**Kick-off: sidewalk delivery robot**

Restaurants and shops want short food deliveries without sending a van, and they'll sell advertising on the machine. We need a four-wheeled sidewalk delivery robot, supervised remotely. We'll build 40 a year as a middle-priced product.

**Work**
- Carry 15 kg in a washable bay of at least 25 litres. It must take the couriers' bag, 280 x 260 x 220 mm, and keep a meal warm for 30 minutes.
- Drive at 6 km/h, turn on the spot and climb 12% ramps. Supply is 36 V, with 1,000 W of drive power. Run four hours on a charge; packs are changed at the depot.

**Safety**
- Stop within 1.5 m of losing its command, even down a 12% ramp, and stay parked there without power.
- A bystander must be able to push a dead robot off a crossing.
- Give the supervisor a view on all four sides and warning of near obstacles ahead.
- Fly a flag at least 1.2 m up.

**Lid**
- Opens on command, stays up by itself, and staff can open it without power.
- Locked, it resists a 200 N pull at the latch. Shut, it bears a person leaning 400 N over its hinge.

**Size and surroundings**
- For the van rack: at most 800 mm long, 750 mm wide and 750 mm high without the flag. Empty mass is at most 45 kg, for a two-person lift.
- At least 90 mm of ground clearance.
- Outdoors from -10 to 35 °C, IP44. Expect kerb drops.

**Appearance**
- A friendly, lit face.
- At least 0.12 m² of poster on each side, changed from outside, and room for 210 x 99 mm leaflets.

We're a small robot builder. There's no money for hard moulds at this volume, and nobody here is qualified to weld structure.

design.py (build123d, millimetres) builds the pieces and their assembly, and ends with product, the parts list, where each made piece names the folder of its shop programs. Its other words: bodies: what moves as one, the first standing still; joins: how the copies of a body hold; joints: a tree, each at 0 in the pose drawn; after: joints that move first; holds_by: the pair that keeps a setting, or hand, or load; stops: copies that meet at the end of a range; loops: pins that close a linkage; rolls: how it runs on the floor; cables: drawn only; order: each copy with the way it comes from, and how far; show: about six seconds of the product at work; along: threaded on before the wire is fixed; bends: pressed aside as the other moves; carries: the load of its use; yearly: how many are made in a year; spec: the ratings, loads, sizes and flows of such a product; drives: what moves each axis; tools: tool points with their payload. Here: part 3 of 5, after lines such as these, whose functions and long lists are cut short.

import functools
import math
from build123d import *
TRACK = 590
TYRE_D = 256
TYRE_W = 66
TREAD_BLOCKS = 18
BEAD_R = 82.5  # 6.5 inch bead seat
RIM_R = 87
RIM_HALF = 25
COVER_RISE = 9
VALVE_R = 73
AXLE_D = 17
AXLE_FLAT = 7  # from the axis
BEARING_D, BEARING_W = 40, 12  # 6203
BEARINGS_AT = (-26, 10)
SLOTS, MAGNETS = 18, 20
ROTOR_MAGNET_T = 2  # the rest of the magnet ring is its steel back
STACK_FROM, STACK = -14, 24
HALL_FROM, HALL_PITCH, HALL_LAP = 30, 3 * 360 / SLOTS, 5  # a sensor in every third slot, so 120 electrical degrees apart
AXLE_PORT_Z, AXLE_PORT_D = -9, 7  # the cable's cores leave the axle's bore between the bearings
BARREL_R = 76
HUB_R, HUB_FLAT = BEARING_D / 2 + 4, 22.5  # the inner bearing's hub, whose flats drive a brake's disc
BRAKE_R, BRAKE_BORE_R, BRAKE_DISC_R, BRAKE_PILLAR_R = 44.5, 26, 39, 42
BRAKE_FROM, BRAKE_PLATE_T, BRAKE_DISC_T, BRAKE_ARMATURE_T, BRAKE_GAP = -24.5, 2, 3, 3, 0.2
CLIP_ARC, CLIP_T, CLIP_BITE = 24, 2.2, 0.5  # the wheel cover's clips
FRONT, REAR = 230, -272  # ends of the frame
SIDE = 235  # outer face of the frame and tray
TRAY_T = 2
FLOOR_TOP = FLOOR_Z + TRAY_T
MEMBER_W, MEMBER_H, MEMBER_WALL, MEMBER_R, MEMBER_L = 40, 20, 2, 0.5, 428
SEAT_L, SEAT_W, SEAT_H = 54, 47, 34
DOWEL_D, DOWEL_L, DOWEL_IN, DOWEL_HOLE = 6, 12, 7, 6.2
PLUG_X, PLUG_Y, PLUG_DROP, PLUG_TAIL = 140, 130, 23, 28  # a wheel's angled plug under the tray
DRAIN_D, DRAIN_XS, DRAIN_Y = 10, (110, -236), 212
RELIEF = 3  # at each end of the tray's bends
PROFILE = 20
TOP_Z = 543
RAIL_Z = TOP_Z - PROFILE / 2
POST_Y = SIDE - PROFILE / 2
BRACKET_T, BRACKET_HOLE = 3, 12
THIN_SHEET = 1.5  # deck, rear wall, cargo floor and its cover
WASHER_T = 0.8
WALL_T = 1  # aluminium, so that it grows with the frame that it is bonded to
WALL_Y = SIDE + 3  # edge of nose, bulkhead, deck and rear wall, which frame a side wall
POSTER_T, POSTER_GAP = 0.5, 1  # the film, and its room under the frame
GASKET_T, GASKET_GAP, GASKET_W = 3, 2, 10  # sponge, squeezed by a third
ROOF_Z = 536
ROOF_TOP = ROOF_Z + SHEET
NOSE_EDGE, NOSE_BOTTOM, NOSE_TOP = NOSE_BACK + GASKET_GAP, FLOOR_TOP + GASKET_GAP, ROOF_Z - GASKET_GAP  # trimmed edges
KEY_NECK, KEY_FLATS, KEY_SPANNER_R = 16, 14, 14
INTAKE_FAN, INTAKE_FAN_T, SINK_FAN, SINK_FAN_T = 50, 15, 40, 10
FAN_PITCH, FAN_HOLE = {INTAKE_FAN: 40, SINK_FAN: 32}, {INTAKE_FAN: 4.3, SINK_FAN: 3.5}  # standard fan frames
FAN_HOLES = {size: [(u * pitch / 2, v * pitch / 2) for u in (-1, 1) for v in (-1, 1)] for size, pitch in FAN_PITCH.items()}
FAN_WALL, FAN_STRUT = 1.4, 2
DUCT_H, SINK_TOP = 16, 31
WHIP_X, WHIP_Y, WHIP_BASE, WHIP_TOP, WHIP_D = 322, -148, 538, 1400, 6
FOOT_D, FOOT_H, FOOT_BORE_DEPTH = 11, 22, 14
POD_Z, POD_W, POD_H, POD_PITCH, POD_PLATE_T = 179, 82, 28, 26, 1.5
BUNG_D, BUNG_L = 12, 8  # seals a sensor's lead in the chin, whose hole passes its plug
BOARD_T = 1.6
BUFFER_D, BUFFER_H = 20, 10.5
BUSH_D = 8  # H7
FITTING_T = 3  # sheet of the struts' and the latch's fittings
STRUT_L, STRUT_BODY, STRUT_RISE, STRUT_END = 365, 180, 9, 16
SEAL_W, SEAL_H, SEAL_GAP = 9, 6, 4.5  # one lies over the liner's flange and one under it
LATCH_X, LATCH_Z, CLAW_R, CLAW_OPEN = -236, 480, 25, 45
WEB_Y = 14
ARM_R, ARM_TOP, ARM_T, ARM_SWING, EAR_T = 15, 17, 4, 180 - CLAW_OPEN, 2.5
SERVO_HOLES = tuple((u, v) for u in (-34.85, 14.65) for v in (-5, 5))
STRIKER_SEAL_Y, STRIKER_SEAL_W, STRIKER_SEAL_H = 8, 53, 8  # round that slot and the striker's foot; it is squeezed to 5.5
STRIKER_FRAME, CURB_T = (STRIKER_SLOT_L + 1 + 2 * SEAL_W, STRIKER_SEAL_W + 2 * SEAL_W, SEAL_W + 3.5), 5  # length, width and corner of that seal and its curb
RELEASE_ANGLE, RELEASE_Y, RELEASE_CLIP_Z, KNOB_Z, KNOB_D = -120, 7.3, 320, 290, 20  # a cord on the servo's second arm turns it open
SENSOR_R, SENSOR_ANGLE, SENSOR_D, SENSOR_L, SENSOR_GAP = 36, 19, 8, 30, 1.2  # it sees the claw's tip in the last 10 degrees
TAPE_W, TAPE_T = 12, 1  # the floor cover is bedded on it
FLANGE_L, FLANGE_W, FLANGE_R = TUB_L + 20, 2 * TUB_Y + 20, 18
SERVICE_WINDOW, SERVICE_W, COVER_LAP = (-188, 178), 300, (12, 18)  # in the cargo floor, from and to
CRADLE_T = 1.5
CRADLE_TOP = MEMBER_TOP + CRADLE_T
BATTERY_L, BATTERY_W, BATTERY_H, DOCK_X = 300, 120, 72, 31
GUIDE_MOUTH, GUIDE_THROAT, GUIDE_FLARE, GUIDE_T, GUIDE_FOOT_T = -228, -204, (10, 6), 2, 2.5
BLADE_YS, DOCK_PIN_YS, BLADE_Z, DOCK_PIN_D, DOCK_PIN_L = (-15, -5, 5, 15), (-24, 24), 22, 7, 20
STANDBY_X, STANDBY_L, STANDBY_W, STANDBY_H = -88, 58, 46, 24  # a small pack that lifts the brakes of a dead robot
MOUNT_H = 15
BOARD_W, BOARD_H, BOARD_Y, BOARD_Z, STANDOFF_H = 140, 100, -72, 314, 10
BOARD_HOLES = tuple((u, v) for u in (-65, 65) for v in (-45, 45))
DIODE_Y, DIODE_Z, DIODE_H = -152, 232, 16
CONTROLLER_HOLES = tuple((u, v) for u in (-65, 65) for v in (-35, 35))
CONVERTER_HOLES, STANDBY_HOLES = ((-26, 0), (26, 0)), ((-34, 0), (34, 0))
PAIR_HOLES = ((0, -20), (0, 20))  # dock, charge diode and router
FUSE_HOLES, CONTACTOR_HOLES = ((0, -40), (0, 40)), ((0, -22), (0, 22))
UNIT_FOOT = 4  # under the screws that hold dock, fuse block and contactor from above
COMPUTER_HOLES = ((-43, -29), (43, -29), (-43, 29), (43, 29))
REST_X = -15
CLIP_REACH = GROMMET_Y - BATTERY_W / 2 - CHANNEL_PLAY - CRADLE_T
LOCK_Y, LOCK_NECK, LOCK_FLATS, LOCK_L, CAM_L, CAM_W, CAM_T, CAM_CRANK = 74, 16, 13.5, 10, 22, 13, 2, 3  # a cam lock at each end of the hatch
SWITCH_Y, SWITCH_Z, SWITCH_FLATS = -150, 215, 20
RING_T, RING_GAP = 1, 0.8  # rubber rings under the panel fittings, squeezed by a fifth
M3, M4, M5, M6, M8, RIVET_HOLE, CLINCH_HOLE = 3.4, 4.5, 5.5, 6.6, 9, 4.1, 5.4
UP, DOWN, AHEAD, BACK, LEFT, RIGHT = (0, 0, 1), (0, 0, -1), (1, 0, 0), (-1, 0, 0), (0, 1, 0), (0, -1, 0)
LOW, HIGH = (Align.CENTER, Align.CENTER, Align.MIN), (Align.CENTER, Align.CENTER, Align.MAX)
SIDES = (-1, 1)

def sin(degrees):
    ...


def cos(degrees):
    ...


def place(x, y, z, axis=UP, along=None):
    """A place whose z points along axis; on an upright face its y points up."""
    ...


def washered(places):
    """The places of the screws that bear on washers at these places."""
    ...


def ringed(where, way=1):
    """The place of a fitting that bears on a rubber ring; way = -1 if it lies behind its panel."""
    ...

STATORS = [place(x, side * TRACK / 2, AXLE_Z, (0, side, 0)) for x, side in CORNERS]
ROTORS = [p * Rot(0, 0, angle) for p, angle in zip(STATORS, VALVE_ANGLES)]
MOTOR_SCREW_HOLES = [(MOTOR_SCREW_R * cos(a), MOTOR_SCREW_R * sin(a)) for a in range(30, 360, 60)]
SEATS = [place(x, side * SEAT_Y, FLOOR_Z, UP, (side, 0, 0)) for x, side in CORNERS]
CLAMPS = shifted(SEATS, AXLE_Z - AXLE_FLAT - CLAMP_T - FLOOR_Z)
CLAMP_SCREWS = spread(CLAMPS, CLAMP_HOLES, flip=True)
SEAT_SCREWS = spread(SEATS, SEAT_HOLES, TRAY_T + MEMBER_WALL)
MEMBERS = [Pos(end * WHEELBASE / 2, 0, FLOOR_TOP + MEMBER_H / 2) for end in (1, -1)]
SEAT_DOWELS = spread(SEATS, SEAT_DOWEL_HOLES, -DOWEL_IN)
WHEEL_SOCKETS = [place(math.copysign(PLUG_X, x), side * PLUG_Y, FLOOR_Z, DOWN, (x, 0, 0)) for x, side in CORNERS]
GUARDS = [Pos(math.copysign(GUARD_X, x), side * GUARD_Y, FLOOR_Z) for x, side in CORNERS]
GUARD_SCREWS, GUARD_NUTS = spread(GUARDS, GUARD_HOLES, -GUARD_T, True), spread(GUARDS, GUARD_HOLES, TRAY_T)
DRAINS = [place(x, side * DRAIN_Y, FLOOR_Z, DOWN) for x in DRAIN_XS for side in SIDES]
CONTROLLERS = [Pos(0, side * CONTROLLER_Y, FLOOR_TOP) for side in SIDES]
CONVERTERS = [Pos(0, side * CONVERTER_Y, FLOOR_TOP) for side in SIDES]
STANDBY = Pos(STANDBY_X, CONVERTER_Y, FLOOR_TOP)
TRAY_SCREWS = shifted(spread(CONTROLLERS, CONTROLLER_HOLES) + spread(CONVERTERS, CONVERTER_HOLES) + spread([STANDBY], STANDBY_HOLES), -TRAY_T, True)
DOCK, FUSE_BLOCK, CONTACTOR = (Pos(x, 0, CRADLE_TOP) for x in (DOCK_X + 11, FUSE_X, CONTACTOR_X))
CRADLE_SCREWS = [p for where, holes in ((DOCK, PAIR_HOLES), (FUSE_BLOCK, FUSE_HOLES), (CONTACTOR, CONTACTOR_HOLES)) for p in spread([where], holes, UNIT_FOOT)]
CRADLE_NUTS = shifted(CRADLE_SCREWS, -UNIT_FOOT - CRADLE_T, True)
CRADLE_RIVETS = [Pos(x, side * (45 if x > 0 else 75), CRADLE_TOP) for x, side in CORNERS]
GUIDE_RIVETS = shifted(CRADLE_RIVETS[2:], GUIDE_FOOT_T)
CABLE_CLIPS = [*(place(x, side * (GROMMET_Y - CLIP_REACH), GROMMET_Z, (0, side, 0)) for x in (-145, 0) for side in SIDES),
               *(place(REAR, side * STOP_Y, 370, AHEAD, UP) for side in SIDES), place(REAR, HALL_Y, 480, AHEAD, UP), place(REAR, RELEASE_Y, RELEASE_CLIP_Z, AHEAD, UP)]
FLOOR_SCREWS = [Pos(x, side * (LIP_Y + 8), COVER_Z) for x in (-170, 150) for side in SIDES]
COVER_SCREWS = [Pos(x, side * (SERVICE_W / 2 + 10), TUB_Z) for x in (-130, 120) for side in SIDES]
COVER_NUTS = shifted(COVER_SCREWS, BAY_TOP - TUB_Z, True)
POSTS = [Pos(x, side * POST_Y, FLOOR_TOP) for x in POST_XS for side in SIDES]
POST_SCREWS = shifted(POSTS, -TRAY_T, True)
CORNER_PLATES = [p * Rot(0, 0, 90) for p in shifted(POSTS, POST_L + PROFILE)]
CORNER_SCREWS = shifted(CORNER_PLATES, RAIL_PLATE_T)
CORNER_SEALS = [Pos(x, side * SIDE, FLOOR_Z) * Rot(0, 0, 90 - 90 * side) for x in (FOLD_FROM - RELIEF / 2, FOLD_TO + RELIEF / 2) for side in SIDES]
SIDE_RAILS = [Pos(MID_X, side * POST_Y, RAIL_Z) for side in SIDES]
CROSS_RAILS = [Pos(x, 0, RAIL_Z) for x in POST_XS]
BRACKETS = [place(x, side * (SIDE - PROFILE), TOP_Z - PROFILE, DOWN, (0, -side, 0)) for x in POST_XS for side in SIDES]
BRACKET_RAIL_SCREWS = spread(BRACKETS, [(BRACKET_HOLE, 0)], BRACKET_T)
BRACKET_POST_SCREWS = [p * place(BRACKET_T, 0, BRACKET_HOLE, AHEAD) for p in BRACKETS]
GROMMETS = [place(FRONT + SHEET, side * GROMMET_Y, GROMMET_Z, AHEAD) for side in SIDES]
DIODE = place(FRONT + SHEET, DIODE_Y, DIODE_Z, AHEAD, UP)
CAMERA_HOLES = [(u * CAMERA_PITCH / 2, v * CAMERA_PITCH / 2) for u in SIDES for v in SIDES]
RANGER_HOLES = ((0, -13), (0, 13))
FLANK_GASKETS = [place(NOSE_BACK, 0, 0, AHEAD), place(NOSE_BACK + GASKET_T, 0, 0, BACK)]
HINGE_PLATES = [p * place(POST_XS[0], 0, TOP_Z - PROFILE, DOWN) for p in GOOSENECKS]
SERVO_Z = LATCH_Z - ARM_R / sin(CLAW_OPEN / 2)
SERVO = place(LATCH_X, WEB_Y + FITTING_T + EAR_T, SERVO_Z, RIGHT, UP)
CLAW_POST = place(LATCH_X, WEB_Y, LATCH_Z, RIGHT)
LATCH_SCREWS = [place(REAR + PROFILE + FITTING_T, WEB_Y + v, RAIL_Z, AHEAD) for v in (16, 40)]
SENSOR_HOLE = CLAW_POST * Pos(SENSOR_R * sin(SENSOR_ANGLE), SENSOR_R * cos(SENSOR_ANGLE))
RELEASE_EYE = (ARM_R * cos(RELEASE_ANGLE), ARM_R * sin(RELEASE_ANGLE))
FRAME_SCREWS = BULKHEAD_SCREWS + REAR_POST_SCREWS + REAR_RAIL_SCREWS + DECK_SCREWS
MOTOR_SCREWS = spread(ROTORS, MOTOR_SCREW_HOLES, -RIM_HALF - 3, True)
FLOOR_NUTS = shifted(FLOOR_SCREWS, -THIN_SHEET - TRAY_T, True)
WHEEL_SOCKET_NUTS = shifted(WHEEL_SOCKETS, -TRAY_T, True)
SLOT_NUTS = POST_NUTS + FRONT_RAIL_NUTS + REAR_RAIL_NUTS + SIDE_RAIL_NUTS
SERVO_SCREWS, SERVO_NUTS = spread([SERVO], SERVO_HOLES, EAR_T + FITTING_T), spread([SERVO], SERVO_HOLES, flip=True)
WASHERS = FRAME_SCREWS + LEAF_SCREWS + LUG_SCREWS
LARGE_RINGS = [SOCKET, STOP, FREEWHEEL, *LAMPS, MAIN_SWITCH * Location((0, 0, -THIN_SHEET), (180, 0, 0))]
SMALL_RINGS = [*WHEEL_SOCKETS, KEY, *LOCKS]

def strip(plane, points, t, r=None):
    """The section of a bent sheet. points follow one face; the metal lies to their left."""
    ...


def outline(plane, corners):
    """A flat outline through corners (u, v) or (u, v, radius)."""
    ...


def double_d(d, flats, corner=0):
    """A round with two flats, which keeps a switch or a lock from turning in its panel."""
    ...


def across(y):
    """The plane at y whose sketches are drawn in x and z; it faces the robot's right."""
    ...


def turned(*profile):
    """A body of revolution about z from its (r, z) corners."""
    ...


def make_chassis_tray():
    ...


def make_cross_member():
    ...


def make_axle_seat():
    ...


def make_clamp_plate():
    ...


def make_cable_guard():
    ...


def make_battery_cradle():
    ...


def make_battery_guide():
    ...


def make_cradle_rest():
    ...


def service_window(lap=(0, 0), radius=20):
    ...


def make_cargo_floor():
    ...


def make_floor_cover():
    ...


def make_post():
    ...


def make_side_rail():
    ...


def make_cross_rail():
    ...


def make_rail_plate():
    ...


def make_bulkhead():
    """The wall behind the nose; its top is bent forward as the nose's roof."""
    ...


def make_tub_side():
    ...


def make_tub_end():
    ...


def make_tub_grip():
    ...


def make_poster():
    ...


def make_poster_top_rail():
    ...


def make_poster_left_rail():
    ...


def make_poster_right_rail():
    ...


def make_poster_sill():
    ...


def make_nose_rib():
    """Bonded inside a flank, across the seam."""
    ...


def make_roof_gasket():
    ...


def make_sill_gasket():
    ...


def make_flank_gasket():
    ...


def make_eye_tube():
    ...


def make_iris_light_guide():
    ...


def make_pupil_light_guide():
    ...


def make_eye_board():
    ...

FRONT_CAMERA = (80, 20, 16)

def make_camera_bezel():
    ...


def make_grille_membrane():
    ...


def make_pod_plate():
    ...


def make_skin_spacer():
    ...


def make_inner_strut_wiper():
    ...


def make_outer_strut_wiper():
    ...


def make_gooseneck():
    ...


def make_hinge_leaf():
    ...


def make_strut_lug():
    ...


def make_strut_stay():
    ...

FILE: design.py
def make_latch_bracket():
    rail, top, neck, bottom = REAR + PROFILE, TOP_Z - 1, RAIL_Z - 19, SERVO_Z - 43
    web = [(rail + 2 * FITTING_T, top), (rail + 2 * FITTING_T, neck - 3), (rail, neck - 3), (rail, bottom, 4), (LATCH_X + 19, bottom, 4), (LATCH_X + 19, top, 10)]
    with BuildPart() as bracket:
        extrude(strip(Plane.XY.offset(neck), [(rail, WEB_Y + 50), (rail, WEB_Y), (rail + 12, WEB_Y)], FITTING_T), top - neck, UP)
        extrude(outline(across(WEB_Y), web), FITTING_T, LEFT)
        with Locations(SERVO * Pos(-10.1, 0, 0)):  # standard servo window
            Box(40.9, 20.5, 20, mode=Mode.SUBTRACT)
        with BuildSketch(*[Plane(p) for p in LATCH_SCREWS]):  # these slots set the claw's height
            SlotCenterToCenter(3, M4, rotation=90)
        extrude(amount=-FITTING_T, mode=Mode.SUBTRACT)
        for places, d in ((SERVO_SCREWS, M3), ([CLAW_POST], 5.2), ([SENSOR_HOLE], SENSOR_D + 0.2)):
            with Locations(*places):
                Hole(d / 2, 4)
    return bracket.part


def make_safety_board():
    with BuildPart() as board:
        with BuildSketch():
            Rectangle(BOARD_W, BOARD_H)
            with Locations(*BOARD_HOLES):
                Circle(1.6, mode=Mode.SUBTRACT)
        extrude(amount=BOARD_T)
    return board.part


# ---------------------------------------------------------------- wheel cover; z points outward from the tyre's middle


def make_wheel_cover():
    edge, t = RIM_HALF + 2, 2
    with BuildPart() as cover:
        with BuildSketch(Plane.XZ):
            with BuildLine():
                TangentArc((0, edge + COVER_RISE), (RIM_R, edge), tangent=(1, 0))
                Polyline((RIM_R, edge), (RIM_R, RIM_HALF), (RIM_R - 4, RIM_HALF), (RIM_R - 4, RIM_HALF + 0.8))
                TangentArc((0, edge + COVER_RISE - t), (RIM_R - 4, RIM_HALF + 0.8), tangent=(1, 0))
                Line((0, edge + COVER_RISE - t), (0, edge + COVER_RISE))
            make_face()
        revolve(axis=Axis.Z)
        leg, barb = 25.15, 25 - CLIP_BITE  # the barb slopes both ways, so a hand pushes the cover on and pulls it off
        hook = [(leg, 34), (leg, 22.7), (barb, 21.7), (barb, 21.4), (leg + 0.1, 19.4), (leg + CLIP_T, 19.4), (leg + CLIP_T, 34)]
        for angle in range(50, 360, 120):  # clips on the hub
            revolve(Rot(0, 0, angle) * outline(Plane.XZ, hook), Axis.Z, CLIP_ARC)
        with Locations((-RIM_R, 0, RIM_HALF)):  # pry slot behind the edge
            Box(8, 14, 2, mode=Mode.SUBTRACT)
        with BuildSketch():  # notch for the valve
            with Locations((RIM_R, 0)):
                SlotOverall(2 * (RIM_R - VALVE_R + 5), 11)
        extrude(amount=50, mode=Mode.SUBTRACT)
    return cover.part

# ---------------------------------------------------------------- bought: hub motor wheel; z points outward from the tyre's middle


def make_tyre():
    r, half, bead = TYRE_D / 2, TYRE_W / 2, RIM_HALF - 3
    with BuildPart() as tyre:
        with BuildSketch(Plane.XZ):
            with BuildLine():
                for s in SIDES:
                    Polyline((BEAD_R + 6, s * (bead - 6)), (BEAD_R, s * (bead - 6)), (BEAD_R, s * bead), (RIM_R + 0.3, s * bead), (RIM_R + 1, s * (bead + 4)))
                    ThreePointArc((RIM_R + 1, s * (bead + 4)), (r - 21, s * half), (r - 7, s * (half - 4)))
                    ThreePointArc((BEAD_R + 6, s * (bead - 6)), (r - 24, s * (half - 5)), (r - 13, s * (half - 8)))
                ThreePointArc((r - 7, half - 4), (r, 0), (r - 7, 4 - half))
                ThreePointArc((r - 13, half - 8), (r - 8, 0), (r - 13, 8 - half))
            make_face()
        revolve(axis=Axis.Z)
        for across_tread, drop, tilt, length, slant, phase in ((13, 1.3, 12, 44, 42, 0), (23, 4.3, 21, 22, 48, 0.42)):  # long and short grooves
            faces = [Plane(Rot(0, 0, (k + phase + s / 4) * 360 / TREAD_BLOCKS) * place(r - drop, 0, s * across_tread, (cos(tilt), 0, s * sin(tilt))) * Location((0, 0, -3.8), (0, 0, s * slant)))
                     for k in range(TREAD_BLOCKS) for s in SIDES]
            with BuildSketch(*faces):
                Rectangle(length, 3)
            extrude(amount=7, mode=Mode.SUBTRACT)
    return tyre.part


def make_rotor_rim():
    bead, seat, top = RIM_HALF - 3, BEARING_D / 2, BEARINGS_AT[1] + BEARING_W
    with BuildPart() as rim:
        add(turned((0, top + 3), (24.5, top + 3), (25, top + 2.5), (25, 22.5), (24.2, 22.5), (24.2, 19), (BARREL_R + 2, 19), (BARREL_R + 4, RIM_HALF), (RIM_R, RIM_HALF),
                   (RIM_R, bead), (BEAD_R, bead), (BEAD_R, -bead), (RIM_R, -bead), (RIM_R, -RIM_HALF), (BARREL_R, -RIM_HALF), (BARREL_R, 16), (seat + 4, 16),
                   (seat + 4, BEARINGS_AT[1]), (seat, BEARINGS_AT[1]), (seat, top), (seat - 3, top), (seat - 3, top + 1), (0, top + 1)))
        with Locations(*[(u, v, -RIM_HALF) for u, v in MOTOR_SCREW_HOLES]):
            Hole(2, 10)
    return rim.part


def make_tyre_valve():
    with BuildPart() as valve:
        with Locations((VALVE_R, 0, 19)):
            Cylinder(3.5, 10, align=LOW)
        with Locations(place(VALVE_R - 1, 0, 28, (sin(55), 0, cos(55)))):
            Cylinder(2.8, 8, align=LOW)
            with Locations((0, 0, 6)):
                Cylinder(3.8, 8, align=LOW)
    return valve.part


def make_magnet_ring():
    with BuildPart() as ring:
        with BuildSketch(Plane.XY.offset(STACK_FROM)):
            Circle(BARREL_R)
            Circle(69, mode=Mode.SUBTRACT)
            with PolarLocations(69, MAGNETS):  # gaps between the magnets
                Rectangle(2 * ROTOR_MAGNET_T, 2, mode=Mode.SUBTRACT)
        extrude(amount=STACK)
    return ring.part


def make_motor_cover():
    seat, inner = BEARING_D / 2, BEARINGS_AT[0]
    with BuildPart() as cover:
        add(turned((15, inner - 7), (seat + 6, inner - 7), (seat + 10, -RIM_HALF - 3), (RIM_R - 2.5, -RIM_HALF - 3), (RIM_R - 2.5, -RIM_HALF), (BARREL_R, -RIM_HALF),
                   (BARREL_R, -23.6), (BARREL_R - 1.2, -23.6), (BARREL_R - 1.2, -21.6), (BARREL_R, -21.6), (BARREL_R, -20), (BARREL_R - 4, -20), (BARREL_R - 4, -RIM_HALF),
                   (HUB_R, -RIM_HALF), (HUB_R, inner + BEARING_W), (seat, inner + BEARING_W), (seat, inner), (15, inner)))
        with Locations((0, 0, -RIM_HALF)):
            with PolarLocations(HUB_FLAT + 1, 4):
                Box(2, 20, BEARING_W, align=LOW, mode=Mode.SUBTRACT)
        with Locations(*MOTOR_SCREW_HOLES):
            Hole(M4 / 2)
    return cover.part


def make_motor_o_ring():
    with BuildPart() as ring:  # drawn squeezed
        with BuildSketch(Plane.XZ):
            with Locations((BARREL_R - 0.6, -22.6)):
                SlotOverall(1.8, 1.2, rotation=90)
        revolve(axis=Axis.Z)
    return ring.part


def make_axle_seal():
    r = AXLE_D / 2
    return turned((r + 1.5, 0), (15, 0), (15, 6.8), (13.3, 6.8), (13.3, 2), (r + 2.2, 2), (r + 2.4, 6.4), (r + 1.4, 6.4), (r + 0.02, 5), (r + 1.5, 2))


def make_bearing_inner_ring():
    return turned((AXLE_D / 2, 0), (12.2, 0), (12.2, BEARING_W), (AXLE_D / 2, BEARING_W))


def make_bearing_outer_ring():
    r, w = BEARING_D / 2, BEARING_W  # with its balls and seals
    return turned((12.25, 0.6), (17, 0.6), (17, 0), (r, 0), (r, w), (17, w), (17, w - 0.6), (12.25, w - 0.6))


def make_axle():
    end, top, r = SIDE - SEAT_W - TRACK / 2, BEARINGS_AT[1] + BEARING_W, AXLE_D / 2
    floor = AXLE_PORT_Z + AXLE_PORT_D / 2 + 0.5
    with BuildPart() as axle:  # hollow for the cable
        add(turned((4, end), (r - 1, end), (r, end + 1), (r, top - 1), (r - 1, top), (0, top), (0, floor), (4, floor)))
        with Locations(place(r, 0, AXLE_PORT_Z, AHEAD)):
            Hole(AXLE_PORT_D / 2, r)
        with Locations((0, -AXLE_FLAT, end)):
            Box(AXLE_D, 5, SEAT_W, align=(Align.CENTER, Align.MAX, Align.MIN), mode=Mode.SUBTRACT)
    return axle.part


def make_stator_core():
    with BuildPart() as core:  # laminations on a spider
        with BuildSketch(Plane.XY.offset(STACK_FROM)):
            Circle(68.4)
            Circle(65.5, mode=Mode.SUBTRACT)
            with PolarLocations(67, SLOTS, 180 / SLOTS):
                Rectangle(6, 3, mode=Mode.SUBTRACT)
            with PolarLocations(57, SLOTS):
                Rectangle(18, 8)
            Circle(50)
            Circle(45, mode=Mode.SUBTRACT)
            Circle(12)
        extrude(amount=STACK)
        with BuildSketch(Plane.XY.offset(STACK_FROM + STACK / 2)):
            Circle(46)
            with PolarLocations(30, 6):
                Circle(9, mode=Mode.SUBTRACT)
        extrude(amount=2, both=True)
        Hole(AXLE_D / 2)
        with Locations(place(AXLE_D / 2, 0, AXLE_PORT_Z, AHEAD)):
            Hole(AXLE_PORT_D / 2, AXLE_D / 2)
    return core.part


def make_stator_winding():
    middle = STACK_FROM + STACK / 2
    with BuildPart() as winding:  # a coil on each tooth, and the ring that links them
        with BuildSketch(*[Plane(Rot(0, 0, 360 * k / SLOTS) * place(50.5, 0, middle, AHEAD)) for k in range(SLOTS)]):
            RectangleRounded(16.6, STACK + 8, 4)
            Rectangle(8, STACK, mode=Mode.SUBTRACT)
        extrude(amount=14)
        add(turned((48, STACK_FROM - 4), (52, STACK_FROM - 4), (52, STACK_FROM - 1), (48, STACK_FROM - 1)))
    return winding.part


def make_hall_board():
    with BuildPart() as board:  # three Hall sensors between the tooth tips
        section = outline(Plane.XZ, [(50, STACK_FROM - 5.6), (68, STACK_FROM - 5.6), (68, STACK_FROM - 4), (50, STACK_FROM - 4)])
        revolve(Rot(0, 0, HALL_FROM - HALL_LAP) * section, Axis.Z, 2 * (HALL_PITCH + HALL_LAP))
        with Locations((0, 0, STACK_FROM - 4)):
            with PolarLocations(67, 3, HALL_FROM, 3 * HALL_PITCH):
                Box(1.6, 2.8, 8, align=LOW)
    return board.part


# Each wheel's brake lies inside the stator and is drawn released
ARMATURE_FROM = BRAKE_FROM + BRAKE_PLATE_T + BRAKE_DISC_T + BRAKE_GAP


def make_brake_magnet():
    return make_sleeve(2 * BRAKE_BORE_R, 2 * BRAKE_R, ARMATURE_FROM + BRAKE_ARMATURE_T, STACK_FROM + STACK / 2 - 2)  # with coil and springs, on the stator's spider


def make_brake_armature():
    with BuildPart() as armature:
        add(make_sleeve(2 * BRAKE_BORE_R, 2 * BRAKE_R, ARMATURE_FROM, ARMATURE_FROM + BRAKE_ARMATURE_T))
        with Locations((0, 0, ARMATURE_FROM)):
            with PolarLocations(BRAKE_PILLAR_R + 1, 3):  # it slides on the plate's pillars
                Box(6.2, 4.1, BRAKE_ARMATURE_T, align=LOW, mode=Mode.SUBTRACT)
    return armature.part


def make_brake_plate():
    with BuildPart() as plate:
        add(make_sleeve(2 * BRAKE_BORE_R, 2 * BRAKE_R, BRAKE_FROM, BRAKE_FROM + BRAKE_PLATE_T))
        with Locations((0, 0, BRAKE_FROM)):
            with PolarLocations(BRAKE_PILLAR_R, 3):
                Cylinder(2, ARMATURE_FROM + BRAKE_ARMATURE_T - BRAKE_FROM, align=LOW)
    return plate.part


def make_brake_disc():
    with BuildPart() as disc:
        with BuildSketch(Plane.XY.offset(BRAKE_FROM + BRAKE_PLATE_T + BRAKE_GAP / 2)):
            Circle(BRAKE_DISC_R)
            Circle(HUB_R + 0.05, mode=Mode.SUBTRACT)
            with PolarLocations(HUB_FLAT + 1.05, 4):
                Rectangle(2, 20)
        extrude(amount=BRAKE_DISC_T)
    return disc.part


# ---------------------------------------------------------------- bought: fasteners


def screw(d, length, head, height, socket, domed=True):
    """A socket screw; its head bears on z = 0."""
    crown = [(head / 2, 0.2 * height), (0.42 * head, 0.65 * height), (0.24 * head, height)] if domed else [(head / 2, 0.9 * height), (0.45 * head, height)]
    with BuildPart() as part:
        add(turned((0, -length), (0.39 * d, -length), (d / 2, 0.12 * d - length), (d / 2, 0), (head / 2, 0), *crown, (0, height)))
        with BuildSketch(Plane.XY.offset(height)):
            RegularPolygon(socket / 2, 6, major_radius=False)
        extrude(amount=-0.55 * height, mode=Mode.SUBTRACT)
    return part.part


@functools.cache
def make_button_screw(d, length):
    return screw(d, length, 1.9 * d, 0.55 * d, {3: 2, 4: 2.5, 5: 3}[d])  # ISO 7380


@functools.cache
def make_cap_screw(d, length):
    return screw(d, length, {2: 3.8, 3: 5.5, 6: 10, 8: 13}[d], d, {2: 1.5, 3: 2.5, 6: 5, 8: 6}[d], domed=False)  # ISO 4762


def make_dowel():
    r = DOWEL_D / 2  # m6
    return turned((0, 0), (r - 0.6, 0), (r, 0.6), (r, DOWEL_L - 0.6), (r - 0.6, DOWEL_L), (0, DOWEL_L))


@functools.cache
def make_tapping_screw(length=6.5):
    with BuildPart() as part:  # 2.2, pan head
        add(turned((0, -length), (0.2, -length), (1.1, 1.8 - length), (1.1, 0), (2.1, 0), (2.1, 1), (1.4, 1.8), (0, 1.8)))
        with Locations((0, 0, 1.8)):
            Box(2, 0.5, 1.6, mode=Mode.SUBTRACT)
            Box(0.5, 2, 1.6, mode=Mode.SUBTRACT)
    return part.part


@functools.cache
def make_nut(d, flats, height, collar=0):
    """A hexagon nut; the collar holds a nylon ring."""
    with BuildPart() as nut:
        with BuildSketch():
            RegularPolygon(flats / 2, 6, major_radius=False)
        extrude(amount=height)
        if collar:
            Cylinder(0.47 * flats, height + collar, align=LOW)
        Hole(d / 2)
    return nut.part


@functools.cache
def make_sleeve(bore, outside, start, end):
    """A washer, heat-set insert, standoff or ring nut."""
    return turned((bore / 2, start), (outside / 2, start), (outside / 2, end), (bore / 2, end))


def make_sealing_ring(bore, outside):
    return make_sleeve(bore, outside, (RING_GAP - RING_T) / 2, (RING_GAP + RING_T) / 2)  # at its free thickness


def make_clinch_nut():
    return turned((2, -0.9), (2.7, -0.9), (2.7, 0), (3.95, 0), (3.95, 2), (2, 2))


def make_corner_bracket():
    with BuildPart() as bracket:  # die-cast, for 20 x 20 profile
        extrude(outline(Plane.XZ, [(0, 0), (PROFILE, 0), (PROFILE, BRACKET_T), (BRACKET_T, PROFILE), (0, PROFILE)]), 8.5, both=True)
        with Locations((BRACKET_T, 0, BRACKET_T)):
            Box(PROFILE, 12, PROFILE, align=(Align.MIN, Align.CENTER, Align.MIN), mode=Mode.SUBTRACT)
        with Locations((BRACKET_HOLE, 0, 0), place(0, 0, BRACKET_HOLE, AHEAD)):
            Hole(M4 / 2, BRACKET_T + 1)
    return bracket.part


def make_slot_nut():
    half = [(4, 0), (4, -2.4), (2.7, -3.7)]
    with BuildPart() as nut:
        section = [(2.4, 0.8), (2.4, 0), *half, *((-u, v) for u, v in half[::-1]), (-2.4, 0), (-2.4, 0.8)]
        extrude(outline(Plane.YZ.offset(-4), section), 11.5, AHEAD)
        with Locations((5.9, 0, -3.5)):  # the sprung ball keeps it where it is put
            Sphere(1)
        Hole(2)
    return nut.part


@functools.cache
def make_blind_rivet(grip):
    return turned((1.2, 1.7), (2.8, 1.3), (4.2, 0.6), (4.2, 0), (2, 0), (2, -grip), (2.9, -grip - 0.5), (2.9, -grip - 1.8), (2.1, -grip - 4), (0, -grip - 4), (0, 0.5), (1.2, 0.5))


@functools.cache
def make_shoulder_screw(d, length, m, thread_length, head, height):
    r, top = d / 2 - 0.02, length + height
    with BuildPart() as pin:  # shoulder h8
        add(turned((0, -thread_length), (m / 2 - 0.4, -thread_length), (m / 2, 0.4 - thread_length), (m / 2, 0), (r, 0), (r, length), (head / 2, length),
                   (head / 2, top - 0.4), (head / 2 - 0.4, top), (0, top)))
        with BuildSketch(Plane.XY.offset(top)):
            RegularPolygon(d / 4, 6, major_radius=False)
        extrude(amount=-height / 2, mode=Mode.SUBTRACT)
    return pin.part


def make_hinge_bush():
    r = BUSH_D / 2 + 0.03  # as sold, a press fit in H7
    return turned((3.02, -9), (r - 0.3, -9), (r, -8.5), (r, 0), (6, 0), (6, 1), (3.02, 1))


def make_rubber_mount():
    with BuildPart() as mount:
        Cylinder(7.5, MOUNT_H, align=LOW)
        with Locations((0, 0, 0), (0, 0, MOUNT_H)):
            Hole(2, 5)
    return mount.part


def make_lid_buffer():
    return turned((0, 0), (0, -BUFFER_H), (BUFFER_D / 2 - 2, -BUFFER_H), (BUFFER_D / 2, 0))


def seal_plan(length, width, radius):
    with BuildSketch() as plan:
        RectangleRounded(length, width, radius)
        RectangleRounded(length - 2 * SEAL_W, width - 2 * SEAL_W, radius - SEAL_W, mode=Mode.SUBTRACT)
    return plan.sketch


def seal_frame(length, width, radius, height):
    with BuildPart() as seal:  # the profile is hollow
        extrude(seal_plan(length, width, radius), height)
        fillet(seal.faces().sort_by(Axis.Z)[-1].edges(), 3.5)
    return seal.part


def make_lid_seal():
    return seal_frame(FLANGE_L, FLANGE_W, FLANGE_R, SEAL_H)  # on the liner's flange


def make_rim_seal():
    return seal_frame(FLANGE_L, FLANGE_W, FLANGE_R, SEAL_H)  # round the deck's opening, a dam against the water on the deck


def make_striker_seal():
    return seal_frame(*STRIKER_FRAME, STRIKER_SEAL_H)


def make_cover_tape():
    end, side = COVER_LAP[0], COVER_LAP[1] - 2
    with BuildPart() as tape:  # the cover's screws pass through it
        extrude(service_window((end, side), 14), TAPE_T)
        extrude(service_window((end - TAPE_W, side - TAPE_W)), TAPE_T, mode=Mode.SUBTRACT)
        with Locations(*COVER_SCREWS):
            Hole(M4 / 2, 3)
    return tape.part


def make_corner_seal():
    with BuildPart() as plug:  # sealant in one of the tray's reliefs
        Box(RELIEF, 2 * TRAY_T + RELIEF, 8, align=(Align.CENTER, Align.MAX, Align.MIN))
        Box(RELIEF, TRAY_T, 60, align=(Align.CENTER, Align.MAX, Align.MIN))  # and up the fold's edge
    return plug.part


def make_roof_seal():
    roof, low = ROOF_TOP, ROOF_Z - GASKET_T
    with BuildPart() as bead:  # sealant between the front rail and the roof, and over the side rails' ends
        extrude(outline(Plane.XZ, [(FRONT, low + 1), (FRONT + 3, ROOF_Z + 1), (FRONT + 8, roof), (FRONT, roof + 3)]), WALL_Y, both=True)
        for side in SIDES:
            end = [(FRONT, low), (NOSE_EDGE, low), (NOSE_EDGE, ROOF_Z), (FRONT + 5, ROOF_Z), (FRONT + 5, roof), (FRONT + 2, TOP_Z), (FRONT, TOP_Z)]
            extrude(outline(across(side * (POST_Y + 3)), end), WALL_Y - POST_Y - 3, (0, side, 0))
            extrude(outline(across(side * (SIDE - PROFILE - 2)), [(FRONT, roof), (FRONT + 5, roof), *end[-2:]]), PROFILE, (0, side, 0))
            with Locations((FRONT, side * (SIDE + WALL_T + POSTER_GAP / 2), TOP_Z)):  # it laps the side wall
                Box(5, POSTER_GAP, TOP_Z - low, align=(Align.MAX, Align.CENTER, Align.MAX))
        add(make_bulkhead(), mode=Mode.SUBTRACT)
    return bead.part


def make_lead_bung():
    return turned((1.5, 0), (BUNG_D / 2 + 0.2, 0), (BUNG_D / 2 + 0.2, 2 - BUNG_L), (BUNG_D / 2 - 0.5, -BUNG_L), (1.5, -BUNG_L))


def make_cable_clip():
    with BuildPart() as clip:  # a twist lock on a stalk
        Box(20, 20, 1.5, align=LOW)
        Box(4, 4, CLIP_REACH, align=LOW)
        with Locations(place(0, 0, CLIP_REACH, AHEAD)):
            Cylinder(9.2, 4)
            Cylinder(8, 4, mode=Mode.SUBTRACT)
    return clip.part


def make_magnet():
    with BuildPart() as magnet:
        Cylinder(5, 4, align=LOW)
    return magnet.part


def make_grommet():
    return turned((9.5, 2), (15.5, 2, 0.8), (15.5, 0), (12.5, 0), (12.5, -2), (14, -2), (12, -6), (9.5, -6))


def make_drain_valve():
    r = DRAIN_D / 2  # its lips let water out and none in
    return turned((r - 1.5, -TRAY_T - 0.8), (r + 0.2, -TRAY_T - 0.8), (r + 0.8, -TRAY_T), (r, -TRAY_T), (r, 0), (r + 2, 0), (r + 2, 1.5), (r - 0.5, 1.5), (1.5, 10), (0.5, 10), (r - 1.5, 1.5))


WHEEL_SOCKET_BACK = 9


def make_wheel_socket():
    with BuildPart() as socket:
        add(turned((0, -WHEEL_SOCKET_BACK), (8, -WHEEL_SOCKET_BACK), (8, 0), (10.5, 0), (10.5, 3), (7.5, 3), (7.5, 10), (0, 10)))
        with Locations((7.5, 0, 10)):  # keyway
            Box(5, 3.05, 6, align=HIGH, mode=Mode.SUBTRACT)
    return socket.part


def make_wheel_plug():
    with BuildPart() as plug:  # coupling ring, elbow and tail
        add(turned((7.5, 4.5), (10, 4.5), (10, 15), (7.5, 15), (7.5, PLUG_DROP + 7, 4), (0, PLUG_DROP + 7), (0, 10 + RING_GAP), (7.5, 10 + RING_GAP)))
        with Locations(place(0, 0, PLUG_DROP, AHEAD)):
            Cone(6.5, 5, PLUG_TAIL, align=LOW)
        with Locations((7.5, 0, 10 + RING_GAP)):  # key
            Box(4.6, 3, 5.5, align=HIGH)
    return plug.part


# ---------------------------------------------------------------- bought: gas spring and servo


def ball_socket(way):
    with BuildPart() as socket:
        with Locations((0, 0, STRUT_RISE - 2.4)):
            Cylinder(6.5, 8, align=LOW)
        fillet(socket.faces().sort_by(Axis.Z)[-1].edges(), 1.2)
        with Locations(place(way * 5, 0, STRUT_RISE, (way, 0, 0))):
            Cylinder(4, STRUT_END - 5, align=LOW)
        with Locations((0, 0, STRUT_RISE)):
            Sphere(4.1, mode=Mode.SUBTRACT)
    return socket.part


def make_strut_stud():
    with BuildPart() as stud:
        with BuildSketch():
            RegularPolygon(5, 6, major_radius=False, rotation=30)
        extrude(amount=3.1)
        Cylinder(2.15, STRUT_RISE, align=LOW)
        Cylinder(3, 10, align=HIGH)
        with Locations((0, 0, STRUT_RISE)):
            Sphere(4)
    return stud.part


STRUT_GUIDE = 14  # length of the rod's guide and seal


def make_strut_tube():
    with BuildPart() as tube:
        with Locations(place(STRUT_END, 0, STRUT_RISE, AHEAD)):
            add(turned((0, 0), (7.5, 0, 3), (7.5, STRUT_BODY, 1.5), (3.05, STRUT_BODY), (3.05, STRUT_BODY - STRUT_GUIDE), (6.3, STRUT_BODY - STRUT_GUIDE), (6.3, 4), (0, 4)))
        add(ball_socket(1))
    return tube.part


def make_strut_rod():
    reach = STRUT_L - 2 * STRUT_END - STRUT_BODY + STRUT_GUIDE  # the piston meets the guide at full length
    with BuildPart() as rod:
        with Locations(place(-STRUT_END, 0, STRUT_RISE, BACK)):
            add(turned((0, 0), (3, 0), (3, reach), (6.2, reach), (6.2, reach + 8), (0, reach + 8)))
        add(ball_socket(-1))
    return rod.part


def make_servo_case():
    with BuildPart() as case:
        with Locations((-10.1, 0, -26.7)):
            Box(40.4, 20, 36.7, align=LOW)
        fillet(case.edges().filter_by(Axis.Z), 1)
        with BuildSketch():
            with Locations((-10.1, 0)):
                RectangleRounded(54.5, 20, 1.6)
            with Locations(*SERVO_HOLES):
                Circle(2.2, mode=Mode.SUBTRACT)
        extrude(amount=EAR_T)
        with Locations((0, 0, 10)):
            Cylinder(6.5, 1.6, align=LOW)
        with Locations((0, 0, 11.6)):
            Hole(3, 6)
    return case.part


def make_servo_output():
    return turned((0, 5.7), (2.95, 5.7), (2.95, ARM_TOP - 1.6), (0, ARM_TOP - 1.6))  # the splined shaft


def make_servo_arm():
    with BuildPart() as arm:
        with BuildSketch(Plane.XY.offset(ARM_TOP)):
            Circle(5.5)
            SlotCenterPoint((ARM_R / 2, 0), (ARM_R, 0), 8)
            with Locations((ARM_R, 0)):
                Circle(1.5, mode=Mode.SUBTRACT)  # M3
            SlotCenterPoint(Vector(RELEASE_EYE) / 2, RELEASE_EYE, 6)
            with Locations(RELEASE_EYE):  # for the release cord
                Circle(1, mode=Mode.SUBTRACT)
        extrude(amount=-ARM_T)
        with Locations((0, 0, ARM_TOP - 1.6)):
            Cylinder(2.95, ARM_T, align=HIGH, mode=Mode.SUBTRACT)
    return arm.part


def make_release_knob():
    with BuildPart() as knob:
        Sphere(KNOB_D / 2)
        Hole(1)
    return knob.part


def make_claw_sensor():
    r = SENSOR_D / 2
    return turned((0, -SENSOR_L), (r, -SENSOR_L), (r, -0.5), (r - 0.5, 0), (0, 0))


# ---------------------------------------------------------------- bought: supply and control


def cased(length, width, height, holes, radius=3):
    """A unit's case, tapped M4 from below."""
    with BuildPart() as case:
        with BuildSketch():
            RectangleRounded(length, width, radius)
        extrude(amount=height)
        with Locations(*holes):
            Hole(2, 7)
    return case.part


def footed(length, width, height, holes, radius=3):
    """A unit's case, counterbored for M4 screws from above."""
    with BuildPart() as case:
        with BuildSketch():
            RectangleRounded(length, width, radius)
        extrude(amount=height)
        with Locations(*[(u, v, height) for u, v in holes]):
            CounterBoreHole(M4 / 2, 4.3, height - UNIT_FOOT)
    return case.part


def make_battery():
    with BuildPart() as pack:
        Box(BATTERY_L, BATTERY_W, BATTERY_H, align=(Align.MAX, Align.CENTER, Align.MIN))
        fillet(pack.edges().filter_by(Axis.X), 6)
        chamfer(pack.faces().sort_by(Axis.X)[-1].edges(), 3)
        with Locations((-BATTERY_L, 0, BATTERY_H / 2)):  # the handle: a bar across a recess, with a finger's room all round it
            Box(30, 92, 56, align=(Align.MIN, Align.CENTER, Align.CENTER), mode=Mode.SUBTRACT)
            Box(10, 92, 14, align=(Align.MIN, Align.CENTER, Align.CENTER))
        with Locations(*[(0, y, BLADE_Z) for y in BLADE_YS]):  # sprung contacts for the dock's blades
            Box(24, 3, 13, mode=Mode.SUBTRACT)
        with Locations(*[place(0, y, BLADE_Z, AHEAD) for y in DOCK_PIN_YS]):
            CounterSinkHole(DOCK_PIN_D / 2 + 0.2, DOCK_PIN_D / 2 + 1.5, DOCK_PIN_L + 2, 90)
    return pack.part


def make_battery_dock():
    r = DOCK_PIN_D / 2
    with BuildPart() as dock:
        add(footed(22, 60, 42, PAIR_HOLES))
        with Locations(*[(-11, y, BLADE_Z) for y in BLADE_YS]):
            Box(20, 2, 12)
        with Locations(*[place(-11, y, BLADE_Z, BACK) for y in DOCK_PIN_YS]):  # these centre the pack before it meets the blades
            add(turned((0, 0), (r, 0), (r, DOCK_PIN_L - 7), (1.5, DOCK_PIN_L), (0, DOCK_PIN_L)))
    return dock.part


def make_charge_diode():
    return cased(30, 52, DIODE_H, PAIR_HOLES)


def make_fuse_block():
    with BuildPart() as block:
        add(footed(50, 96, 24, FUSE_HOLES))
        with Locations((0, 0, 24)):
            with GridLocations(0, 18, 1, 4):  # blade fuses
                Box(20, 6, 9, align=LOW)
    return block.part


def make_contactor():
    with BuildPart() as contactor:
        add(footed(36, 56, 40, CONTACTOR_HOLES, 6))
        Cylinder(16, 54, align=LOW)
    return contactor.part


def make_motor_controller():
    with BuildPart() as controller:
        add(cased(150, 90, 36, CONTROLLER_HOLES))
        with Locations((0, 0, 36)):
            with GridLocations(0, 10, 1, 8):  # cooling ribs
                Box(110, 6, 8, align=HIGH, mode=Mode.SUBTRACT)
    return controller.part


def make_converter():
    with BuildPart() as converter:
        add(cased(74, 42, 24, CONVERTER_HOLES))
        with Locations((0, 0, 24)):
            with GridLocations(0, 7, 1, 5):
                Box(74, 4, 4, align=HIGH, mode=Mode.SUBTRACT)
    return converter.part


def make_standby_pack():
    with BuildPart() as pack:  # its screws go into two ears, clear of the cells
        add(cased(STANDBY_L + 20, 16, 8, STANDBY_HOLES))
        with BuildSketch():
            RectangleRounded(STANDBY_L, STANDBY_W, 3)
        extrude(amount=STANDBY_H)
    return pack.part


def make_computer():
    with BuildPart() as computer:
        add(cased(100, 80, 9, COMPUTER_HOLES))
        with Locations((0, -32, 9), (0, 32, 9)):  # rows of sockets
            Box(76, 16, 15, align=LOW)
        with Locations((0, 0, 9)):  # heat sink
            Box(62, 42, 6, align=LOW)
            with GridLocations(6, 0, 11, 1):
                Box(2, 42, SINK_TOP - 9, align=LOW)
        with Locations(*[(u, v, SINK_TOP) for u, v in FAN_HOLES[SINK_FAN]]):  # M3, for its fan
            Cylinder(2.8, SINK_TOP - 9, align=HIGH)
            Hole(1.5, 8)
    return computer.part


def make_fan_frame(size, depth):
    with BuildPart() as frame:  # the air leaves at z = 0, past the motor's three struts
        with BuildSketch():
            RectangleRounded(size, size, 4)
            Circle(size / 2 - FAN_WALL, mode=Mode.SUBTRACT)
            with Locations(*FAN_HOLES[size]):
                Circle(FAN_HOLE[size] / 2, mode=Mode.SUBTRACT)
        extrude(amount=depth)
        with BuildSketch():
            Circle(size / 4)
            with PolarLocations(0.36 * size, 3):
                Rectangle(size / 4, 3.8)
        extrude(amount=FAN_STRUT)
    return frame.part


def make_fan_rotor(size, depth):
    low, high = FAN_STRUT + 0.4, depth - 0.5
    with BuildPart() as rotor:  # its blades are flat
        with Locations((0, 0, (low + high) / 2)):
            with PolarLocations(size / 3, 7):
                Box(0.3 * size, high - low, 0.8, rotation=(50, 0, 0))
        Cylinder(size / 2 - FAN_WALL - 0.7, depth, align=LOW, mode=Mode.INTERSECT)
        add(turned((0, FAN_STRUT), (1.5, FAN_STRUT), (1.5, low), (size / 4, low), (size / 4, high, 1), (0, high)))
    return rotor.part


def make_router():
    with BuildPart() as router:
        add(cased(82, 70, 25, PAIR_HOLES))
        with Locations(*[place(u, 35, 12, LEFT) for u in (-28, 0, 28)]):  # two mobile antennas and one for Wi-Fi
            add(turned((0, 0), (4.5, 0), (4.5, 12), (3.5, 14), (2.5, 52), (0, 53)))
    return router.part


# ---------------------------------------------------------------- bought: sensors, lights and switches


def make_camera():
    with BuildPart() as camera:  # board camera on four M2 posts
        with Locations((0, 0, -10)):
            Box(32, 32, 4, align=HIGH)
            Cylinder(8.8, 11.4, align=LOW)
            Cylinder(10.5, 8, align=LOW)
            with Locations(*CAMERA_HOLES):
                Cylinder(2, 8, align=LOW)
        fillet(camera.edges().group_by(Axis.Z)[-1], 1.5)
        with Locations(*[(u, v, -2) for u, v in CAMERA_HOLES]):
            Hole(1, 6)
    return camera.part


def make_lens_o_ring():
    with BuildPart() as ring:  # 17 x 1.5
        Torus(9.25, 0.75)
    return ring.part


def make_front_camera():
    w, h, deep = FRONT_CAMERA
    with BuildPart() as camera:
        with BuildSketch(Plane.XY.offset(-1)):
            SlotOverall(w, h)
        extrude(amount=-deep)
        Hole(8, 5)
    return camera.part


def make_front_camera_lens():
    return turned((0, -5), (8, -5), (8, -0.8), (5, -0.3), (0, -0.2))


def make_ultrasonic_ranger():
    with BuildPart() as ranger:
        with BuildSketch(Plane.XY.offset(-6)):
            SlotOverall(POD_W - 9, POD_H - 8)
        extrude(amount=6)
        with GridLocations(POD_PITCH, 0, 3, 1):
            add(turned((0, 0), (8, 0), (8, 3.5), (6, 3.5), (5, 0.5), (0, 0.5)))
    return ranger.part


def make_ultrasonic_mesh():
    return turned((0, 0.5), (4.8, 0.5), (4.8, 1.2), (0, 1.2))


def make_laser_ranger():
    with BuildPart() as ranger:
        Box(18, 36, 14, align=LOW)
        fillet(ranger.edges().filter_by(Axis.X), 4)
        with Locations(*[place(9, y, 7, AHEAD) for y in (-8, 8)]):
            Hole(4.5, 1)
        with Locations(*RANGER_HOLES):
            Hole(1.5, 6)
    return ranger.part


def make_block(length, width, height):
    """A small potted unit: Hall switch, antenna patch or lamp module."""
    with BuildPart() as block:
        Box(length, width, height, align=HIGH)
    return block.part


def make_speaker():
    return turned((20, 0), (20, -1.5), (16.3, -3.7), (8.5, -3.7), (8.5, -5.5), (0, -5.5), (0, -1.5), (6, -2.5), (17.4, -1), (17.4, 0))


def make_charging_socket():
    with BuildPart() as socket:
        with BuildSketch():
            SlotOverall(50, 32, rotation=90)
        extrude(amount=3)
        Cylinder(11, 26, align=HIGH)
        with Locations((0, -1, 3)):  # the sprung cap, its hinge and its tab
            add(turned((0, 0), (14.5, 0), (14, 8, 3), (0, 9)))
        with Locations(place(0, 18, 6, AHEAD)):
            Cylinder(3.5, 22)
        with Locations((0, 14, 3), (0, -18, 3)):
            Box(12, 10, 5, align=LOW)
    return socket.part


def make_key_switch():
    with BuildPart() as switch:
        add(turned((0, 0), (10.5, 0), (10.5, 3), (9.5, 4), (9.5, 17), (8, 19), (0, 19)))
        extrude(double_d(KEY_NECK, KEY_FLATS), -26)
        with Locations((0, 0, 19)):
            Box(2, 8, 16, mode=Mode.SUBTRACT)
    return switch.part


def make_stop_button_body():
    with BuildPart() as body:
        add(turned((0, -13), (11, -13), (11, 0), (14.75, 0), (14.75, 11, 1.2), (9.2, 11), (9.2, 5), (0, 5)))
    return body.part


def make_stop_button_head():
    return turned((0, 10), (9, 10), (9, 20), (20, 20, 1.5), (20, 39, 9.5), (0, 39))


def make_stop_button_contacts():
    with BuildPart() as contacts:
        with Locations((0, 0, -13)):
            Box(29.5, 29.5, 6, align=HIGH)
            with GridLocations(10, 0, 2, 1):
                Box(9.7, 38, 34, align=HIGH)
    return contacts.part


def make_rear_lamp():
    return turned((0, -42), (10, -42), (10, -14), (11, -14), (11, 0), (14.5, 0), (14.5, 3), (13.5, 3), (13.5, 12, 3.6), (0, 12))


def make_main_switch():
    with BuildPart() as switch:  # fitted from behind; only its key turns it
        with Locations((0, 0, -THIN_SHEET)):
            Box(48, 48, 34, align=HIGH)
        extrude(Plane.XY.offset(-THIN_SHEET) * double_d(22, SWITCH_FLATS), THIN_SHEET + 10)
        with Locations((0, 0, 12)):  # the lock's cylinder and its keyway
            Cylinder(7, 2, align=HIGH)
            Box(2, 8, 20, mode=Mode.SUBTRACT)
    return switch.part


def make_freewheel_button_body():
    return turned((0, -38), (10, -38), (10, -16), (11, -16), (11, 0), (14, 0), (14, 1.4), (13.2, 2.2), (8.6, 2.2), (8.6, -3.5), (0, -3.5))


def make_freewheel_button_head():
    return turned((0, -0.3), (8.6, -0.3), (8.6, 2.5, 0.25), (0, 2.5))


def make_hatch_lock():
    with BuildPart() as lock:
        add(turned((0, 0), (10, 0), (10, 1.2), (9.2, 2), (5.5, 2), (5.5, 2.4), (0, 2.4)))
        extrude(double_d(LOCK_NECK, LOCK_FLATS), -LOCK_L)
        Box(2.3, 7, 14, mode=Mode.SUBTRACT)
    return lock.part


def make_hatch_lock_cam():
    root, tip = -LOCK_L - CAM_T, CAM_CRANK - LOCK_L - CAM_T
    with BuildPart() as cam:  # a quarter turn brings it behind the rear wall
        extrude(strip(Plane.XZ, [(0, root), (LOCK_NECK / 2 + 2, root), (LOCK_NECK / 2 + 2 + CAM_CRANK, tip), (CAM_L, tip)], CAM_T, 1), CAM_W / 2, both=True)
        with Locations((0, 0, -LOCK_L)):
            Cylinder(CAM_W / 2, CAM_T, align=HIGH)
            Cylinder(3.5, CAM_T + 2.5, align=HIGH)  # its screw
    return cam.part


def make_whip():
    return turned((0, FOOT_H - FOOT_BORE_DEPTH), (WHIP_D / 2, FOOT_H - FOOT_BORE_DEPTH), (WHIP_D / 2, WHIP_TOP - WHIP_BASE, 2), (0, WHIP_TOP - WHIP_BASE))


def make_pennant():
    top = WHIP_TOP - WHIP_BASE - 8
    with BuildPart() as pennant:
        extrude(outline(Plane.XZ, [(0, top), (-190, top - 65), (0, top - 130)]), 0.4, both=True)
        with Locations((0, 0, top)):
            Cylinder(WHIP_D / 2 + 1, 130, align=HIGH)
            Cylinder(WHIP_D / 2, 130, align=HIGH, mode=Mode.SUBTRACT)
    return pennant.part


# ---------------------------------------------------------------- assembly

if __name__ == "__main__":
    tyre, rotor_rim, tyre_valve, magnet_ring, motor_cover = make_tyre(), make_rotor_rim(), make_tyre_valve(), make_magnet_ring(), make_motor_cover()

    motor_o_ring, axle_seal, inner_ring, outer_ring = make_motor_o_ring(), make_axle_seal(), make_bearing_inner_ring(), make_bearing_outer_ring()
    axle, stator_core, stator_winding, hall_board, wheel_cover = make_axle(), make_stator_core(), make_stator_winding(), make_hall_board(), make_wheel_cover()
    cross_member, axle_seat, clamp_plate, post, side_rail, cross_rail = make_cross_member(), make_axle_seat(), make_clamp_plate(), make_post(), make_side_rail(), make_cross_rail()
    poster, top_rail, left_rail, right_rail, sill = make_poster(), make_poster_top_rail(), make_poster_left_rail(), make_poster_right_rail(), make_poster_sill()
    tub_side, tub_end, nose_rib, eye_tube, eye_board = make_tub_side(), make_tub_end(), make_nose_rib(), make_eye_tube(), make_eye_board()
    iris, pupil, bezel, membrane, pod_plate = make_iris_light_guide(), make_pupil_light_guide(), make_camera_bezel(), make_grille_membrane(), make_pod_plate()
    controller, converter, camera, ranger, mesh = make_motor_controller(), make_converter(), make_camera(), make_ultrasonic_ranger(), make_ultrasonic_mesh()
    grommet, mount, lamp, buffer, bush = make_grommet(), make_rubber_mount(), make_rear_lamp(), make_lid_buffer(), make_hinge_bush()
    clinch_nut, slot_nut, tapping_screw, stud, tube, rod = make_clinch_nut(), make_slot_nut(), make_tapping_screw(), make_strut_stud(), make_strut_tube(), make_strut_rod()
    gooseneck, leaf, lug, stay, inner_wiper, outer_wiper = make_gooseneck(), make_hinge_leaf(), make_strut_lug(), make_strut_stay(), make_inner_strut_wiper(), make_outer_strut_wiper()
    flank_gasket, corner_seal, bung, clip, tub_grip, spacer = make_flank_gasket(), make_corner_seal(), make_lead_bung(), make_cable_clip(), make_tub_grip(), make_skin_spacer()
    dowel, wheel_socket, wheel_plug, guard, drain = make_dowel(), make_wheel_socket(), make_wheel_plug(), make_cable_guard(), make_drain_valve()
    brake_magnet, brake_armature, brake_plate, brake_disc = make_brake_magnet(), make_brake_armature(), make_brake_plate(), make_brake_disc()
    rail_plate, hatch_lock, lock_cam = make_rail_plate(), make_hatch_lock(), make_hatch_lock_cam()
    assembly = Compound(children=[
        Location() * make_chassis_tray(),  # Chassis tray-1
        *[p * cross_member for p in MEMBERS],  # Cross member
        *[p * axle_seat for p in SEATS],  # Axle seat
        *[p * dowel for p in SEAT_DOWELS],  # Seat dowel
        *[p * clamp_plate for p in CLAMPS],  # Clamp plate
        *[p * make_cap_screw(6, 16) for p in SEAT_SCREWS],  # Seat screw
        *[p * make_cap_screw(8, 25) for p in CLAMP_SCREWS],  # Clamp screw
        *[p * make_sealing_ring(16, 20) for p in SMALL_RINGS],  # Small sealing ring
        *[p * make_sealing_ring(22, 29) for p in LARGE_RINGS],  # Large sealing ring
        *[ringed(p) * wheel_socket for p in WHEEL_SOCKETS],  # Wheel socket
        *[p * make_nut(16, 20, 4) for p in WHEEL_SOCKET_NUTS],  # Wheel socket nut
        *[p * wheel_plug for p in WHEEL_SOCKETS],  # Wheel plug
        *[p * guard for p in GUARDS],  # Cable guard
        *[p * clinch_nut for p in GUARD_NUTS],  # Guard nut
        *[p * make_button_screw(4, 8) for p in GUARD_SCREWS],  # Guard screw
        *[p * drain for p in DRAINS],  # Drain valve
        *[p * axle for p in STATORS],  # Axle
        *[p * stator_core for p in STATORS],  # Stator core
        *[p * stator_winding for p in STATORS],  # Stator winding
        *[p * hall_board for p in STATORS],  # Hall sensor board
        *[p * brake_magnet for p in STATORS],  # Brake magnet
        *[p * brake_armature for p in STATORS],  # Brake armature
        *[p * brake_plate for p in STATORS],  # Brake plate
        *[p * brake_disc for p in ROTORS],  # Brake disc
        *[p * Pos(0, 0, z) * inner_ring for p in STATORS for z in BEARINGS_AT],  # Bearing inner ring
        *[p * Pos(0, 0, z) * outer_ring for p in ROTORS for z in BEARINGS_AT],  # Bearing outer ring
        *[p * rotor_rim for p in ROTORS],  # Rotor rim
        *[p * magnet_ring for p in ROTORS],  # Magnet ring
        *[p * motor_cover for p in ROTORS],  # Motor cover
        *[p * motor_o_ring for p in ROTORS],  # Motor O-ring
        *[p * Pos(0, 0, BEARINGS_AT[0] - 7) * axle_seal for p in ROTORS],  # Axle seal
        *[p * make_button_screw(4, 10) for p in MOTOR_SCREWS],  # Motor screw
        *[p * tyre for p in ROTORS],  # Tyre
        *[p * tyre_valve for p in ROTORS],  # Tyre valve
        *[p * wheel_cover for p in ROTORS],  # Wheel cover
        *[p * controller for p in CONTROLLERS],  # Motor controller
        CONVERTERS[0] * converter,  # Converter 12 V-1
        CONVERTERS[1] * converter,  # Converter 5 V-1
        STANDBY * make_standby_pack(),  # Standby pack-1
        *[p * make_button_screw(4, 8) for p in TRAY_SCREWS],  # Tray screw
        Pos(REST_X, 0, FLOOR_TOP) * make_cradle_rest(),  # Cradle rest-1
        Location() * make_battery_cradle(),  # Battery cradle-1
        *[p * clip for p in CABLE_CLIPS],  # Cable clip
        *[p * make_blind_rivet(CRADLE_T + MEMBER_WALL) for p in CRADLE_RIVETS[:2]],  # Cradle rivet
        Location() * make_battery_guide(),  # Battery guide-1
        *[p * make_blind_rivet(GUIDE_FOOT_T + CRADLE_T + MEMBER_WALL) for p in GUIDE_RIVETS],  # Guide rivet
        DOCK * make_battery_dock(),  # Battery dock-1
        FUSE_BLOCK * make_fuse_block(),  # Fuse block-1
        CONTACTOR * make_contactor(),  # Contactor-1
        *[p * clinch_nut for p in CRADLE_NUTS],  # Cradle nut
        *[p * make_button_screw(4, 10) for p in CRADLE_SCREWS],  # Cradle screw
        Pos(DOCK_X, 0, CRADLE_TOP) * make_battery(),  # Battery-1
        Location() * make_cargo_floor(),  # Cargo floor-1
        *[p * clinch_nut for p in FLOOR_NUTS],  # Floor nut
        *[p * make_button_screw(4, 8) for p in FLOOR_SCREWS],  # Floor screw
        Location() * make_cover_tape(),  # Cover tape-1
        Pos(0, 0, TAPE_T) * make_floor_cover(),  # Floor cover-1
        *[p * clinch_nut for p in COVER_NUTS],  # Cover nut
        *[p * make_button_screw(4, 8) for p in COVER_SCREWS],  # Cover screw
        *[p * post for p in POSTS],  # Post
        *[p * make_button_screw(5, 12) for p in POST_SCREWS],  # Post screw
        *[p * side_rail for p in SIDE_RAILS],  # Side rail
        *[p * cross_rail for p in CROSS_RAILS],  # Cross rail
        *[p * rail_plate for p in CORNER_PLATES + HINGE_PLATES],  # Rail plate
        *[p * make_button_screw(5, 35) for p in CORNER_SCREWS],  # Corner screw
        *[p * make_corner_bracket() for p in BRACKETS],  # Corner bracket
        *[p * make_button_screw(4, 8) for p in BRACKET_RAIL_SCREWS + BRACKET_POST_SCREWS],  # Bracket screw
        *[p * slot_nut for p in SLOT_NUTS],  # Slot nut
        *[p * make_sleeve(4.3, 9, 0, WASHER_T) for p in WASHERS],  # Washer
        *[p * make_button_screw(4, 8) for p in washered(FRAME_SCREWS)],  # Frame screw
        Location() * make_bulkhead(),  # Bulkhead-1
        *[p * corner_seal for p in CORNER_SEALS],  # Corner seal
        Location() * make_roof_seal(),  # Roof seal-1
        Pos(0, 0, NOSE_TOP) * make_roof_gasket(),  # Roof gasket-1
        Pos(0, 0, FLOOR_TOP) * make_sill_gasket(),  # Sill gasket-1
        *[p * flank_gasket for p in FLANK_GASKETS],  # Flank gasket
        *[p * grommet for p in GROMMETS],  # Grommet
        DIODE * make_charge_diode(),  # Charge diode-1
